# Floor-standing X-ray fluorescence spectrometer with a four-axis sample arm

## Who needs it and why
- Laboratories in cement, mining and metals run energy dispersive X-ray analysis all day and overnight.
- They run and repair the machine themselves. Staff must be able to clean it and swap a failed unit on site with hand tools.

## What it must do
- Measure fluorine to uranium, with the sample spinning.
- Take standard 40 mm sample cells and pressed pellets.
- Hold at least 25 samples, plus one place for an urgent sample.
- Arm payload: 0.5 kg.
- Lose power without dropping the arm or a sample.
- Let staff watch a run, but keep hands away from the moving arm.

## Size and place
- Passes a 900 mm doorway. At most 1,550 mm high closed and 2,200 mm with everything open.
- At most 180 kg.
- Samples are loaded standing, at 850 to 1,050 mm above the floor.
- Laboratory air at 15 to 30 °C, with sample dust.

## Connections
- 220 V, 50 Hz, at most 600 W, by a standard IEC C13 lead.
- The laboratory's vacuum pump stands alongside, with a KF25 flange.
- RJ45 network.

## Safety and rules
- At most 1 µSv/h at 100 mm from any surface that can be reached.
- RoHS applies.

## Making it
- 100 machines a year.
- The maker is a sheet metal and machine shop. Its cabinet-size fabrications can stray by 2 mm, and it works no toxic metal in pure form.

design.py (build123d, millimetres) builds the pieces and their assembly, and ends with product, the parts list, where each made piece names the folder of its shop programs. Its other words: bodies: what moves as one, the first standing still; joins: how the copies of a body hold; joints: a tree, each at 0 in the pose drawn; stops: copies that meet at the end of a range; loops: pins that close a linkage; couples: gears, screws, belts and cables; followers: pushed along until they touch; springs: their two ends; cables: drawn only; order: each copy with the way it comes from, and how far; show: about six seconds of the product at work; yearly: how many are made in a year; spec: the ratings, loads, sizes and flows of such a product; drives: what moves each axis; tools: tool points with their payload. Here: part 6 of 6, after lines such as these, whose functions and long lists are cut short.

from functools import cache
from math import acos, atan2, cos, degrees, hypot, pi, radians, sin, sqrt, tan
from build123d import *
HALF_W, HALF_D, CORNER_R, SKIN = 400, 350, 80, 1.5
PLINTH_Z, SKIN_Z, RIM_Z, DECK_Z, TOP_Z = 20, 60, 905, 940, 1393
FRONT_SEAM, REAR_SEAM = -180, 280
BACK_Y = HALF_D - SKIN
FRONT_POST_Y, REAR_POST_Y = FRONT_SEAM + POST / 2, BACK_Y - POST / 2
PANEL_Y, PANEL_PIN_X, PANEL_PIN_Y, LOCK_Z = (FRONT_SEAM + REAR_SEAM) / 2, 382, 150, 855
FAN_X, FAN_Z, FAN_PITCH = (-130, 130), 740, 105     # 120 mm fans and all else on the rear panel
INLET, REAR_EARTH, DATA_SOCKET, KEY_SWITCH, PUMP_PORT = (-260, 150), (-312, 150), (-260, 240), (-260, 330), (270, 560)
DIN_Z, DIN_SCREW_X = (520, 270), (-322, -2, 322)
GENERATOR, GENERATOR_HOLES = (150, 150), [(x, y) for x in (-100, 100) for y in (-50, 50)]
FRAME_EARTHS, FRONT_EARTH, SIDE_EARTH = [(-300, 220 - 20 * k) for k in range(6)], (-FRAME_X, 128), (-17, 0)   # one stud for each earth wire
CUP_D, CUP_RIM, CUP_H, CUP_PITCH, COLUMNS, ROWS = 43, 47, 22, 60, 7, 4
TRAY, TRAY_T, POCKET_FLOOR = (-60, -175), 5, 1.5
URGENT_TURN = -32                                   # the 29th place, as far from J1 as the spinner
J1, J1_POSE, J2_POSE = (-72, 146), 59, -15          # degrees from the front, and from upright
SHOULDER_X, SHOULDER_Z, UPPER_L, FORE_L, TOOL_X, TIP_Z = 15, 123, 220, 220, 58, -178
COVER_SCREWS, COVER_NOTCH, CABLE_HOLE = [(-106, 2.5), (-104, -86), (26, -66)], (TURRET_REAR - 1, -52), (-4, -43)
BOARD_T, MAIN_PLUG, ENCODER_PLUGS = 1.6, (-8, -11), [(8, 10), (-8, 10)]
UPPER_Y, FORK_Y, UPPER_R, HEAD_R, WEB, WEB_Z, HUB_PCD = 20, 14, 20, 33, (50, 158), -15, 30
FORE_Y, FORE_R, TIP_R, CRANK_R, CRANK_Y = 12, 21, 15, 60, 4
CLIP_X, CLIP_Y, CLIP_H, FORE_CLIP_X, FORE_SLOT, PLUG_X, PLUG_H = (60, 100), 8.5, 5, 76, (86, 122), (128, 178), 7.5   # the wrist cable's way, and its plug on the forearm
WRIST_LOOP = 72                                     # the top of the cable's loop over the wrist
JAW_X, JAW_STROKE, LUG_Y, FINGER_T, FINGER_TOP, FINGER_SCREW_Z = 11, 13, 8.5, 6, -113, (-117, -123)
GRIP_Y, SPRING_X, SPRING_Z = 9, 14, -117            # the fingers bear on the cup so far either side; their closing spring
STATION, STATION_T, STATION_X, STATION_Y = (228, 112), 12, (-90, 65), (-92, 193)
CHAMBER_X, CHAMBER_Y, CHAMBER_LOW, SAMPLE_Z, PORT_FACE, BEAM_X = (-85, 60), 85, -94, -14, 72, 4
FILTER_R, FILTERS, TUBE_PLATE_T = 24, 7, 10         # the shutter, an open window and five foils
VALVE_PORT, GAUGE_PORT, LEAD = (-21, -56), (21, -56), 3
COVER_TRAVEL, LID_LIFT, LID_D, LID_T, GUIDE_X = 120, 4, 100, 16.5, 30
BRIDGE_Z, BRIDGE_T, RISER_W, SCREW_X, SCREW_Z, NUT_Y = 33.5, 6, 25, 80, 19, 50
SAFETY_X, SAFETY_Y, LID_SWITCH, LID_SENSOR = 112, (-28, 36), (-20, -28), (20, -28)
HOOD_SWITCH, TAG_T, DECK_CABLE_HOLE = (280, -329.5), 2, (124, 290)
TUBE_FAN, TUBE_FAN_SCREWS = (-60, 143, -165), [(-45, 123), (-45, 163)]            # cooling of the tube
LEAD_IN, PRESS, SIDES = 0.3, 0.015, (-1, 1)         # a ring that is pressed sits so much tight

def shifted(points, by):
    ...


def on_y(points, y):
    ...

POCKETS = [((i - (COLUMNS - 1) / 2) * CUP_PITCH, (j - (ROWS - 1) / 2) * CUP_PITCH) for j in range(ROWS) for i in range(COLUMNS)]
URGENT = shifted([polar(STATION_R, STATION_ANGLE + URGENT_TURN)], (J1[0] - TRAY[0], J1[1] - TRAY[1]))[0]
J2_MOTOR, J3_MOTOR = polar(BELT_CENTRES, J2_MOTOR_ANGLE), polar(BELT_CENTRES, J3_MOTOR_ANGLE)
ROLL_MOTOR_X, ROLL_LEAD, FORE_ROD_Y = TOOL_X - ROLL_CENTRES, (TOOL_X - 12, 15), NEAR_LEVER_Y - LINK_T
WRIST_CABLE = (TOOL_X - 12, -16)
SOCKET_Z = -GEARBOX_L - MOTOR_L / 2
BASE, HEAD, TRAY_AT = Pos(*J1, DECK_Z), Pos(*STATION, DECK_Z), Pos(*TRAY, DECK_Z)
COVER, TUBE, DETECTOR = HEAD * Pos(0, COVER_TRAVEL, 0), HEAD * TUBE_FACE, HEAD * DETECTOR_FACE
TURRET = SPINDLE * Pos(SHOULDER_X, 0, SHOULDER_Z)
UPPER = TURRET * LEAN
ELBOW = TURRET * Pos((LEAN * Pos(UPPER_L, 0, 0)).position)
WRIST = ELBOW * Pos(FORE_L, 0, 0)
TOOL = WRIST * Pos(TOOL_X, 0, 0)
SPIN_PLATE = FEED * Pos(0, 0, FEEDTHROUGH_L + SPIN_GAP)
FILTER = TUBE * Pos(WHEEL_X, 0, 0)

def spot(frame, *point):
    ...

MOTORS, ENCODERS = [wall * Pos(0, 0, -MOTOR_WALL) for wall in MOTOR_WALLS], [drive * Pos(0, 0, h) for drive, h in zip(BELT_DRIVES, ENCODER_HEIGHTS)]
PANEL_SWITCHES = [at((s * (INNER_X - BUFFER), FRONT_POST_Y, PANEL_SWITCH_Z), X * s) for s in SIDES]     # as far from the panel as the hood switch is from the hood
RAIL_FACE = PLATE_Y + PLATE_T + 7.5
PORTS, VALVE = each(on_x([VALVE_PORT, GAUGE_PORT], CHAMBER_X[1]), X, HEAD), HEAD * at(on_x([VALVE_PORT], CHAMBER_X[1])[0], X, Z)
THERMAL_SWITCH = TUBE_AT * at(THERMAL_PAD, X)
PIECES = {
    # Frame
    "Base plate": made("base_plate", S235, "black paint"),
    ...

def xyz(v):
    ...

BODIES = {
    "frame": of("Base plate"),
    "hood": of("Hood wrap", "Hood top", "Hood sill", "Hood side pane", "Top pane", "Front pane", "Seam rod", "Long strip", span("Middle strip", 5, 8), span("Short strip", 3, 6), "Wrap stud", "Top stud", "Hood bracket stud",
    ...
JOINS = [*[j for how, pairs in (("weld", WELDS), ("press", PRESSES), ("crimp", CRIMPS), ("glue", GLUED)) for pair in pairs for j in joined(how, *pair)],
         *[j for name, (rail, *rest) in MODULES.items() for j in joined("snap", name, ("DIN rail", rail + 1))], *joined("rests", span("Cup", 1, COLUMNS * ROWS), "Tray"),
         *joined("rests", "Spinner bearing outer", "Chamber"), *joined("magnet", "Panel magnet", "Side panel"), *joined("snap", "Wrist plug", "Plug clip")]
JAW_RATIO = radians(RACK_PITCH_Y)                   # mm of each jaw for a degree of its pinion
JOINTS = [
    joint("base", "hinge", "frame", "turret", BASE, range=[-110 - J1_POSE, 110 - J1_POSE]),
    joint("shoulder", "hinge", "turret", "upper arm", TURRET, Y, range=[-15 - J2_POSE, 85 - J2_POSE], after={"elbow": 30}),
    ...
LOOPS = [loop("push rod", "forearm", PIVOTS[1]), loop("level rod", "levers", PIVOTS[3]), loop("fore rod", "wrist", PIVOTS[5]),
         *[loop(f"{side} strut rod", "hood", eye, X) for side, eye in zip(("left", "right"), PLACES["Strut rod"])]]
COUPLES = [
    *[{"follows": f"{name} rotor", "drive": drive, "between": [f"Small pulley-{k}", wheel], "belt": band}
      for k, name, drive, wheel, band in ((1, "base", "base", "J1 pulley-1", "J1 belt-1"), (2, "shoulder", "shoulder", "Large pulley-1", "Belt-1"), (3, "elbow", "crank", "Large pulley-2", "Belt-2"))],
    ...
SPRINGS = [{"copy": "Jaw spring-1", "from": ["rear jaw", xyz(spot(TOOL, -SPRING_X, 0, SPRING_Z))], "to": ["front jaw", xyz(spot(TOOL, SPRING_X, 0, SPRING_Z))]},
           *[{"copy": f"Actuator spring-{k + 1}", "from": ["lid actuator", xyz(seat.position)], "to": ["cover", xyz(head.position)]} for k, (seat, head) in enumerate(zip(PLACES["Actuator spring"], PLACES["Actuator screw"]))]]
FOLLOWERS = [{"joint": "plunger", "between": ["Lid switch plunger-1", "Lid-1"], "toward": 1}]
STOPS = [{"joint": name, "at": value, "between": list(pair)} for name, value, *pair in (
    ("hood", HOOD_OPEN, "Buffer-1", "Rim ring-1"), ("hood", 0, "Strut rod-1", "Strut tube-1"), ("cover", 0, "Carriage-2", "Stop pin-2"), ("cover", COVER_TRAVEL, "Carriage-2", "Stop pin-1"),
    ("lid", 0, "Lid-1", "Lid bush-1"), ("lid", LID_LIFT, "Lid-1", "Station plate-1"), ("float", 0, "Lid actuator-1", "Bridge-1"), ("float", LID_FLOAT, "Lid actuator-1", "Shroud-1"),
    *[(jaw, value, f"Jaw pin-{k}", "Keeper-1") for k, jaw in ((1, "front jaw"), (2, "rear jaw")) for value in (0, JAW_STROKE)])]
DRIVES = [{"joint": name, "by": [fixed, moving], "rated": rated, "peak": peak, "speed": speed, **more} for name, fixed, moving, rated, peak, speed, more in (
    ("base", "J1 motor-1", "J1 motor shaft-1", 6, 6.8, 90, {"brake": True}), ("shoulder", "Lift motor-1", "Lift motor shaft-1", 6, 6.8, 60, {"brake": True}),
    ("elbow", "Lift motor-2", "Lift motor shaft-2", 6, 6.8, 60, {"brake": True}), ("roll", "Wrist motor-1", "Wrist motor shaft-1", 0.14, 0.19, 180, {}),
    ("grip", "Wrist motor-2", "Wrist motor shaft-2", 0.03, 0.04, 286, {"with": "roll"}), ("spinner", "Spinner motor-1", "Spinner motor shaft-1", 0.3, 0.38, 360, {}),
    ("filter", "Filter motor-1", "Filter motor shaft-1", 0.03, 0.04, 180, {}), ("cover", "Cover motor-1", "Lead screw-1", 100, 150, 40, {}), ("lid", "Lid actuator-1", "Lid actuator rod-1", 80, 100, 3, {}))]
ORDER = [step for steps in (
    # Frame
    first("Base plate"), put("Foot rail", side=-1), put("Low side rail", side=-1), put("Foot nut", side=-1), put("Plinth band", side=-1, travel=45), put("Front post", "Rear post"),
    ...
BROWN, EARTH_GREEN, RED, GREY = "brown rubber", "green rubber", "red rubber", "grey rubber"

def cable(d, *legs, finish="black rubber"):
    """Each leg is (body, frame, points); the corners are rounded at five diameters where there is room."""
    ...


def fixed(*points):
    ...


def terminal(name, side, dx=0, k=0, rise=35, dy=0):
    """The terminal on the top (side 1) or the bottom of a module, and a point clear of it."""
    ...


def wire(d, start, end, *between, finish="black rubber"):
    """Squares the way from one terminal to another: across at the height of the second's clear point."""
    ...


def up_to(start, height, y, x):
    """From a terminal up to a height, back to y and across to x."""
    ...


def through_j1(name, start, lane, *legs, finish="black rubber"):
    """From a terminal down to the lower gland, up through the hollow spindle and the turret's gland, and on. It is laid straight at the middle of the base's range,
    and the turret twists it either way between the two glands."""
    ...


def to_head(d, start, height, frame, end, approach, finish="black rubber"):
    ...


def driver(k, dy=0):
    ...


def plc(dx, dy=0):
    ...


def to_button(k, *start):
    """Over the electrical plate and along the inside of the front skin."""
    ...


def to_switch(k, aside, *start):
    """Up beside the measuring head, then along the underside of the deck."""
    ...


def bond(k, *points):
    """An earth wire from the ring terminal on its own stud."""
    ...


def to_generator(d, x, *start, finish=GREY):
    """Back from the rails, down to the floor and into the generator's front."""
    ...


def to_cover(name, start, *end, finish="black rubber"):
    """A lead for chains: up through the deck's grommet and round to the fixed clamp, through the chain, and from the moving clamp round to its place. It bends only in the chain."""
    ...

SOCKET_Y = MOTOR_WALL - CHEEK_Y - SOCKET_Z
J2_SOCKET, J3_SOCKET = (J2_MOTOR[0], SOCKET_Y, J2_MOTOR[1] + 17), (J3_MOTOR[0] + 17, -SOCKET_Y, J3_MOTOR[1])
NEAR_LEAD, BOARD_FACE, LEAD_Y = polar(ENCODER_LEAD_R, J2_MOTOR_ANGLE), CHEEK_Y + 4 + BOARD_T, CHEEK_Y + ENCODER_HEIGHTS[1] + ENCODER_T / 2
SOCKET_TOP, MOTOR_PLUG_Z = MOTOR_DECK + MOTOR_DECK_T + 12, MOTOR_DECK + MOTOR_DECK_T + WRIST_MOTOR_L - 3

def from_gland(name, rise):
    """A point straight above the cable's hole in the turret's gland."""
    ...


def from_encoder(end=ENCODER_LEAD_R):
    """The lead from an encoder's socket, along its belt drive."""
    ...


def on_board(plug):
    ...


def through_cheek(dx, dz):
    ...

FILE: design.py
# Supply: 220 V 50 Hz, 4 A at most, from the filtered inlet through the C6 breaker to three supplies. Each earth wire has a stud and a nut of its own: from the inlet to frame and rear panel,
#   and from the frame to front skin, side panels, generator and the supplies' terminal. Deck, head and housing are bonded by their screws on masked seats.
# Motion rail, 24 V 20 A, in 2.5 mm2 through contactor 1 to the fuse block (12 A with every motor at its peak); from there each driver has a 4 A fuse and a 0.75 mm2 lead of its own:
#   drivers 1 to 3: J1, J2 and J3, 1.7 A each, and their brakes on the drivers' brake outputs, 0.2 A each; one cable each;
#   drivers 4 and 5: roll and jaws, 0.6 A each, with their encoders, and the roll sensor on driver 4's home input, by the wrist cable (14 cores; the encoders share four);
#   6: cover, 1 A; 7: lid, 0.4 A; 8: filter wheel and its index, 0.6 A; spinner driver: gearmotor and its index, 0.4 A.
#   One grey lead runs from driver to driver with the PLC's bus and the safety controller's two enable cores.
# Generator rail, 24 V 5 A, in 0.75 mm2 through contactors 2 and 3 in series to the generator (4 A), which feeds the tube by the high voltage cable. The PLC sets it by an analogue lead.
#   The generator itself lights the amber lamp, and gives no high voltage if the lamp draws no current.
# Control rail, 24 V 3.8 A (2.7 A drawn), never cut: PLC, safety controller, contactor coils, analyser and detector, three fans, lamps, valves, gauge, the encoder of J1,
#   and the junction board, which makes 5 V for the encoders of J2 and J3. These three are absolute, on the joints and on the PLC's RS-485 port, so the arm needs no homing and a belt's jump is seen.
# The red stop button, the key switch, the hood switch with the two panel switches in its circuit, two cover switches, the lid switch, the lid sensor and the tube's thermal switch go to the safety controller, which proves each contactor by its mirror contact before every start.
#   Stop, hood and side panels: the drivers ramp down for 0.2 s, then lose their enable and contactor 1, and the three brakes close; the spring keeps the jaws on the cup.
#   Stop, key, cover, lid switch, lid sensor and thermal switch: the generator's interlock input opens, and contactors 2 and 3 drop. So the tube runs only while the lid is there and lies in its labyrinth,
#   and while its jacket is under 55 C: if its fan stops, the high voltage goes off, the fans stay on, and the batch waits for the start button.
# The PLC turns the tungsten shutter into the beam before it lifts the lid. The third cover switch tells it that the cover is open;
#   the jaws' encoder tells it whether they closed on a cup, and the joints' encoders whether the cup went home.
CABLES = [
    # Mains and earth
    cable(7, fixed((INLET[0], HALF_D - 55, INLET[1]), (INLET[0], 200, INLET[1]), (-235, 60, INLET[1]), (-235, RAIL_FACE + 22, INLET[1]), terminal("Breaker", -1)[0])),
    bond(0, (INLET[0] - 8, 255, INLET[1] - 15), (INLET[0] - 8, HALF_D - 55, INLET[1] - 15)),
    cable(3, fixed((INLET[0] - 8, HALF_D - 55, INLET[1] - 10), (INLET[0] - 8, 270, INLET[1] - 10), (REAR_EARTH[0], 270, 110), (REAR_EARTH[0], BACK_Y - 2, 110), (REAR_EARTH[0], BACK_Y - 2, REAR_EARTH[1] - 5)), finish=EARTH_GREEN),
    bond(1, (GENERATOR[0] - 150, GENERATOR[1] + 50, SKIN_Z + 3), (GENERATOR[0] - 105, GENERATOR[1] + 50, SKIN_Z + 3.5)),
    bond(2, (-200, -10, SKIN_Z + 3), (300, -10, SKIN_Z + 3), (340, PANEL_Y, SKIN_Z + 20), (HALF_W + SIDE_EARTH[0] - 5, PANEL_Y, SKIN_Z + 3.5)),
    bond(3, (-345, 130, SKIN_Z + 3), (-345, PANEL_Y, SKIN_Z + 20), (5 - HALF_W - SIDE_EARTH[0], PANEL_Y, SKIN_Z + 3.5)),
    bond(4, (-330, 100, SKIN_Z + 3), (-330, -195, SKIN_Z + 3), (-335, FRONT_SEAM - 4, FRONT_EARTH[1]), (FRONT_EARTH[0] + 5, FRONT_SEAM - 3.5, FRONT_EARTH[1])),
    bond(5, (-270, 80, SKIN_Z + 3), (-290, RAIL_FACE + 22, SKIN_Z + 3), terminal("Terminal block", -1)[0]),
    *[wire(5, terminal("Breaker", 1, dx), terminal(name, 1, -10, rise=rise), finish=BROWN) for name, dx, rise in (("Motion supply", 10, 30), ("Generator supply", 0, 40), ("Control supply", -10, 68))],
    *[wire(3, terminal("Terminal block", -1, dx, dy=-10), terminal(name, -1, -12, rise=rise, dy=-10), finish=EARTH_GREEN) for name, dx, rise in (("Motion supply", 16, 20), ("Generator supply", 8, 26))],
    # Motion rail, bus and enable
    wire(8, terminal("Motion supply", -1, 20), terminal("Contactor", -1, rise=70), finish=RED), wire(8, terminal("Contactor", 1, 10, dy=-10), terminal("Fuse block", -1, 22, rise=50, dy=-10), finish=RED),
    wire(5, terminal("Fuse block", -1, -10, dy=-16), terminal("Spinner driver", -1, dy=-16), finish=RED),
    *[wire(5, terminal("Fuse block", -1, -10, dy=32 - 6 * k), terminal("Stepper driver", -1, k=k, dy=32 - 6 * k), finish=RED) for k in range(8)],
    wire(4, plc(-70, 14), terminal("Spinner driver", 1, 7, dy=14), finish=GREY), wire(4, terminal("Spinner driver", 1, -4, dy=24), terminal("Stepper driver", 1, 4, 7, 15, 24), finish=GREY),
    *[wire(4, terminal("Stepper driver", 1, -4, k + 1, dy=24), terminal("Stepper driver", 1, 4, k, 15, 24), finish=GREY) for k in range(7)],
    cable(3, fixed(*terminal("Safety relay", 1, -18, rise=45, dy=52), (-24, RAIL_FACE + 90, 400), (-24, RAIL_FACE + 90, DIN_Z[0]), (-24, RAIL_FACE + 70, DIN_Z[0])), finish=GREY),
    # Generator rail and its interlock
    wire(5, terminal("Generator supply", -1, 8, dy=14), terminal("Contactor", -1, k=1, rise=82, dy=14), finish=RED), wire(5, terminal("Contactor", 1, 8, 1, dy=22), terminal("Contactor", 1, -8, 2, dy=22), finish=RED),
    to_generator(5, 220, *terminal("Contactor", -1, k=2, dy=22), finish=RED), to_generator(4, 155, *terminal("PLC", -1, 20, rise=70)),
    to_generator(4, 90, *terminal("Safety relay", -1, 18, rise=25, dy=40)),
    *[wire(4, terminal("Safety relay", 1, dx), terminal("Contactor", 1, -12, k, rise), finish=GREY) for k, dx, rise in ((0, 18, 30), (1, 11, 38), (2, 4, 46))],
    cable(4, fixed(*terminal("Safety relay", -1, -18, rise=25, dy=40), (32, 4, 195.5), (KEY_SWITCH[0], 4, 195.5), (KEY_SWITCH[0], 240, KEY_SWITCH[1]), (KEY_SWITCH[0], HALF_D - 42, KEY_SWITCH[1])), finish=GREY),
    # Control rail
    wire(4, terminal("Control supply", 1, 15, dy=-10), terminal("Safety relay", 1, -12, rise=25, dy=-10), finish=RED), wire(4, terminal("Control supply", 1, 5, dy=10), terminal("PLC", -1, -50, rise=70, dy=10), finish=RED),
    wire(3, terminal("Safety relay", 1, 6, dy=24), terminal("PLC", -1, -10, rise=80, dy=24), finish=GREY), wire(4, terminal("PLC", -1, 60), terminal("Analyser", -1), finish=GREY),
    cable(5, fixed(*terminal("Analyser", -1, 20, rise=60), (270, 250, 405), (DATA_SOCKET[0], 250, DATA_SOCKET[1]), (DATA_SOCKET[0], HALF_D - 28, DATA_SOCKET[1])), finish="blue rubber"),
    # Buttons and fans
    *[to_button(k, *plc(-68 + 7 * k, -12)) for k in (0, 1, 3)], to_button(2, *terminal("Safety relay", 1, -4, rise=60, dy=40), (46, -20, 380)),
    to_button(4, (120, GENERATOR[1] - 65, 100), (120, 45, 100), (120, 45, 560), (120, -30, 560)),
    *[cable(3, fixed(*up_to(plc(dx, 20), height, BACK_Y - 12, x), (x, BACK_Y - 12, FAN_Z - 60))) for x, dx, height in zip(FAN_X, (-60, -50), (600, 610))],
    # Arm
    to_head(5, driver(0), 640, MOTORS[0], (17, 0, SOCKET_Z), (90, 0, SOCKET_Z)), to_head(3.5, plc(-40, 20), 625, ENCODERS[0], *from_encoder(64), GREY),
    through_j1("shoulder", driver(1), 10, ("turret", TURRET, [from_gland("shoulder", 34), (*J2_SOCKET[:2], -44), J2_SOCKET])),
    through_j1("elbow", driver(2), 20, ("turret", TURRET, [from_gland("elbow", 16), (-45, -SOCKET_Y, -54), (-52, -SOCKET_Y, J3_MOTOR[1]), J3_SOCKET])),
    through_j1("board", plc(-30, 20), 30, ("turret", TURRET, [from_gland("board", 12), (-6, -8, CABLE_HOLE[1] - 2), *through_cheek(-2, -2)[1:], *on_board(MAIN_PLUG)]), finish=GREY),
    cable(2.5, ("turret", ENCODERS[1], from_encoder()), ("turret", TURRET, [*on_y([NEAR_LEAD], -24), (-26, -4, -34), (-4, 0, -35), *through_cheek(2, 3), *on_board(ENCODER_PLUGS[0])]), finish=GREY),
    cable(2.5, ("turret", ENCODERS[2], from_encoder()), ("turret", TURRET, [(-48, LEAD_Y, -40), *on_board(ENCODER_PLUGS[1])]), finish=GREY),
    wire(4, driver(4, -12), terminal("Stepper driver", 1, k=3, dy=-12)),
    # Between its clips at the elbow the wrist cable is 230 long and bows out of the upper arm's back; the stretched arm takes up 190.
    through_j1("wrist", driver(3), 40, ("turret", TURRET, [from_gland("wrist", 11), (16, CLIP_Y, -46), (22, CLIP_Y, -14)]),
               ("upper arm", UPPER, [(x, CLIP_Y, z) for x, z in ((20, -19), (42, WEB_Z + CLIP_H), (120, WEB_Z + CLIP_H), (144, 42), (187, 38), (187, -2))]),
               ("forearm", ELBOW, [(38, 2, -24), (50, 0, FORE_R - 4 - CLIP_H), (FORE_SLOT[0] + 6, 0, FORE_R - 4 - CLIP_H), (FORE_SLOT[1] - 3, 0, FORE_R + PLUG_H), (PLUG_X[0], 0, FORE_R + PLUG_H)]), finish="white rubber"),
    # The loop over the wrist is 195 long: it bends on 22 with the forearm right down, and on 23 or more between the 30 places.
    cable(6, ("forearm", ELBOW, [(PLUG_X[1], 0, FORE_R + PLUG_H), (PLUG_X[1] + 18, 0, FORE_R + PLUG_H), (PLUG_X[1] + 36, -4, WRIST_LOOP)]), ("wrist", WRIST, [(*WRIST_CABLE, WRIST_LOOP), (*WRIST_CABLE, SOCKET_TOP - 5)]), finish="white rubber"),
    *[cable(2.5, ("wrist", WRIST, [(WRIST_CABLE[0] + dx, WRIST_CABLE[1] - 1, SOCKET_TOP), (x, WRIST_CABLE[1] - 2, MOTOR_PLUG_Z), (x, -6, MOTOR_PLUG_Z)])) for x, dx in ((ROLL_MOTOR_X, -7), (TOOL_X, 7))],
    cable(2.5, ("wrist", WRIST, [(WRIST_CABLE[0] + 9, WRIST_CABLE[1], SOCKET_TOP - 4), (74, WRIST_CABLE[1], SOCKET_TOP - 4), (74, ROLL_LEAD[1], SOCKET_TOP - 2), (*ROLL_LEAD, SOCKET_TOP - 2), (*ROLL_LEAD, -41), (TOOL_X - 3.5, ROLL_LEAD[1], -41)]), finish=GREY),
    # Measuring head and cover
    cable(10, fixed((GENERATOR[0] + 50, GENERATOR[1], SKIN_Z + 92), (GENERATOR[0] + 50, GENERATOR[1], 480), (STATION[0] + BEAM_X, 335, 600)), ("frame", TUBE, [(BEAM_X, 0, 240), (BEAM_X, 0, 208)]), finish=RED),
    cable(6, fixed(*terminal("Analyser", 1, STATION[0] + BEAM_X - 250, rise=100)), ("frame", DETECTOR, [(BEAM_X, 0, 190), (BEAM_X, 0, 136)])),
    to_head(3.5, terminal("Spinner driver", 1), 618, SPIN_PLATE, (0, 0, 64.5), (0, 0, 95)), to_head(3.5, driver(7), 632, FILTER, (-10, 0, 38), (-30, 0, 38)),
    to_head(4, plc(30), 600, HEAD, (CHAMBER_X[1] + 53, VALVE_PORT[0], VALVE_PORT[1] - 49), (CHAMBER_X[1] + 53, VALVE_PORT[0], -150), GREY),
    to_head(4, plc(40), 608, HEAD, (CHAMBER_X[1] + 55, GAUGE_PORT[0], GAUGE_PORT[1] - 15), (CHAMBER_X[1] + 55, GAUGE_PORT[0], -150), GREY),
    cable(12, ("frame", VALVE, [(0, 21, 39), (0, 110, 39)]), fixed((PUMP_PORT[0] + 55, -20, PUMP_PORT[1] + 90), (PUMP_PORT[0], 160, PUMP_PORT[1]), (PUMP_PORT[0], HALF_D - 15, PUMP_PORT[1])), finish="white rubber"),
    to_switch(0, -64, *terminal("Safety relay", -1, -6, dy=40), (44, 0, 185.5), (44, 0, 400)), to_switch(1, 42, *terminal("Safety relay", -1, 0, dy=40), (50, 10, 185.5), (50, 10, 400)),
    to_switch(2, -30, *plc(50, 20)),
    # The panel switches' leads run behind the electrical plate and come up under it.
    *[cable(3.5, fixed(*terminal("Safety relay", -1, 6 * s, rise=100, dy=26), (50 + 6 * s, FRONT_POST_Y, 120.5), (300 * s, FRONT_POST_Y, 120.5), (300 * s, FRONT_POST_Y, p.position.Z), spot(p, 0, 0, -60)), finish=GREY)
      for s, p in zip(SIDES, PANEL_SWITCHES)],
    cable(3.5, fixed(*terminal("Safety relay", -1, 6, dy=40), (56, -5, 185.5), (56, -5, 720), (*HOOD_SWITCH, 800), (*HOOD_SWITCH, DECK_Z - 60)), finish=GREY),
    cable(4, fixed(*up_to(driver(5), 700, DECK_CABLE_HOLE[1] - 30, DECK_CABLE_HOLE[0] - 80), *[(DECK_CABLE_HOLE[0], DECK_CABLE_HOLE[1] - 3.5, z) for z in (870, DECK_Z + 32)],
                   (DECK_CABLE_HOLE[0], 326, DECK_Z + 32), (190, 326, DECK_Z + SCREW_Z), (STATION[0] + SCREW_X - 17.5, 326, DECK_Z + SCREW_Z))),
    to_cover("actuator", up_to(driver(6), 685, DECK_CABLE_HOLE[1] + 2, DECK_CABLE_HOLE[0] - 40), (-50, 0), (-12.5, 0)),
    to_cover("switches", [*terminal("Safety relay", 1, 6, rise=70, dy=40), (66, -40, 389.5), (66, -2, 389.5), (66, -2, 720), (30, DECK_CABLE_HOLE[1] + 2, 720)], (-55, LID_SWITCH[1]), (LID_SWITCH[0] - 7, LID_SWITCH[1]), finish=GREY),
    cable(3.5, fixed(*terminal("Safety relay", -1, 12, dy=40), (62, 20, 185.5), (100, 45, 230), (100, 45, 700), (310, 150, 700)), ("frame", THERMAL_SWITCH, [(0, 0, 45), (0, 0, 14)]), finish=GREY),
    cable(2.5, ("cover", COVER, [(LID_SWITCH[0] + 7, LID_SWITCH[1], 54), (LID_SENSOR[0] - 8, LID_SENSOR[1], 54)]), finish=GREY),

    to_head(3, plc(-55, 32), 590, HEAD, (TUBE_FAN[0] - 12, TUBE_FAN[1], TUBE_FAN[2] - 60), (TUBE_FAN[0] - 12, TUBE_FAN[1], TUBE_FAN[2] - 90)),
]



def reach(x, y, z):
    """The arm's joints with the fingertips at this point."""
    r, h = hypot(x - J1[0], y - J1[1]) - SHOULDER_X - TOOL_X, z - TIP_Z - DECK_Z - SHOULDER_Z
    rise, spread = degrees(atan2(h, r)), degrees(acos(hypot(r, h) / (UPPER_L + FORE_L)))
    return {"base": round(degrees(atan2(x - J1[0], J1[1] - y)) - J1_POSE, 2), "shoulder": round(90 - rise - spread - J2_POSE, 2), "elbow": round(spread - rise, 2)}


GRIP_Z, LIFT, SET_DOWN = DECK_Z + SAMPLE_Z + CUP_H - 12, 40, POCKET_FLOOR - SAMPLE_Z
OPEN, HOLD = round(JAW_STROKE / JAW_RATIO, 1), round((sqrt((CUP_D / 2) ** 2 - GRIP_Y ** 2) - JAW_X + 0.03) / JAW_RATIO, 1)
SPARE, NEXT = shifted([URGENT, POCKETS[1]], TRAY)


def hoist(point, start, end):
    """The gripper carries the cup straight up or down."""
    return [({**reach(*point, GRIP_Z + z), "sample.slide": z}, 0.08) for z in (start + (end - start) * k / 4 for k in range(1, 5))]


SHOW = [{"move": move, "seconds": seconds} for move, seconds in (
    ({"cover": COVER_TRAVEL}, 0.5), ({"lid": LID_LIFT}, 0.1), ({"filter": round(2 * 360 / FILTERS, 1)}, 0.1), ({"spinner": 360}, 0.5), ({"filter": 0}, 0.1), ({"lid": 0}, 0.1), ({"cover": 0}, 0.5),
    ({**reach(*STATION, GRIP_Z + LIFT), "grip": OPEN, "roll": 90}, 0.7), (reach(*STATION, GRIP_Z), 0.3), ({"grip": HOLD}, 0.2),
    *hoist(STATION, 0, LIFT), ({**reach(*SPARE, GRIP_Z + LIFT), "sample.turn": URGENT_TURN}, 0.6),
    *hoist(SPARE, LIFT, SET_DOWN), ({"grip": OPEN}, 0.2), (reach(*SPARE, GRIP_Z + 2 * LIFT), 0.3),
    ({**reach(*NEXT, GRIP_Z + LIFT + 10), "roll": -30}, 0.9), (reach(*NEXT, GRIP_Z + SET_DOWN), 0.3), ({"grip": HOLD}, 0.2))]

product = {
    "name": "Multi-sample spin X-ray fluorescence spectrometer with sample arm", "yearly": 100,
    "pieces": PIECES, "bodies": BODIES, "joins": JOINS, "joints": JOINTS, "loops": LOOPS, "couples": COUPLES, "springs": SPRINGS, "followers": FOLLOWERS, "stops": STOPS, "drives": DRIVES,
    "tools": [{"on": "Gripper head-1", "at": xyz(spot(TOOL, 0, 0, TIP_Z + 8)), "payload_kg": 0.5}],
    "cables": CABLES, "order": ORDER, "show": SHOW,
    "spec": {"grams": 150000, "size": [2 * HALF_W, None, None], "volts": 220, "watts": 600,
             "flows": [{"of": "air", "bar": -1, "in": xyz(spot(HEAD, 0, 0, -45)), "out": xyz(spot(PORTS[0], 0, 0, 5)), "open": {"cover": COVER_TRAVEL, "lid": LID_LIFT}, "bore": 6}]},
}
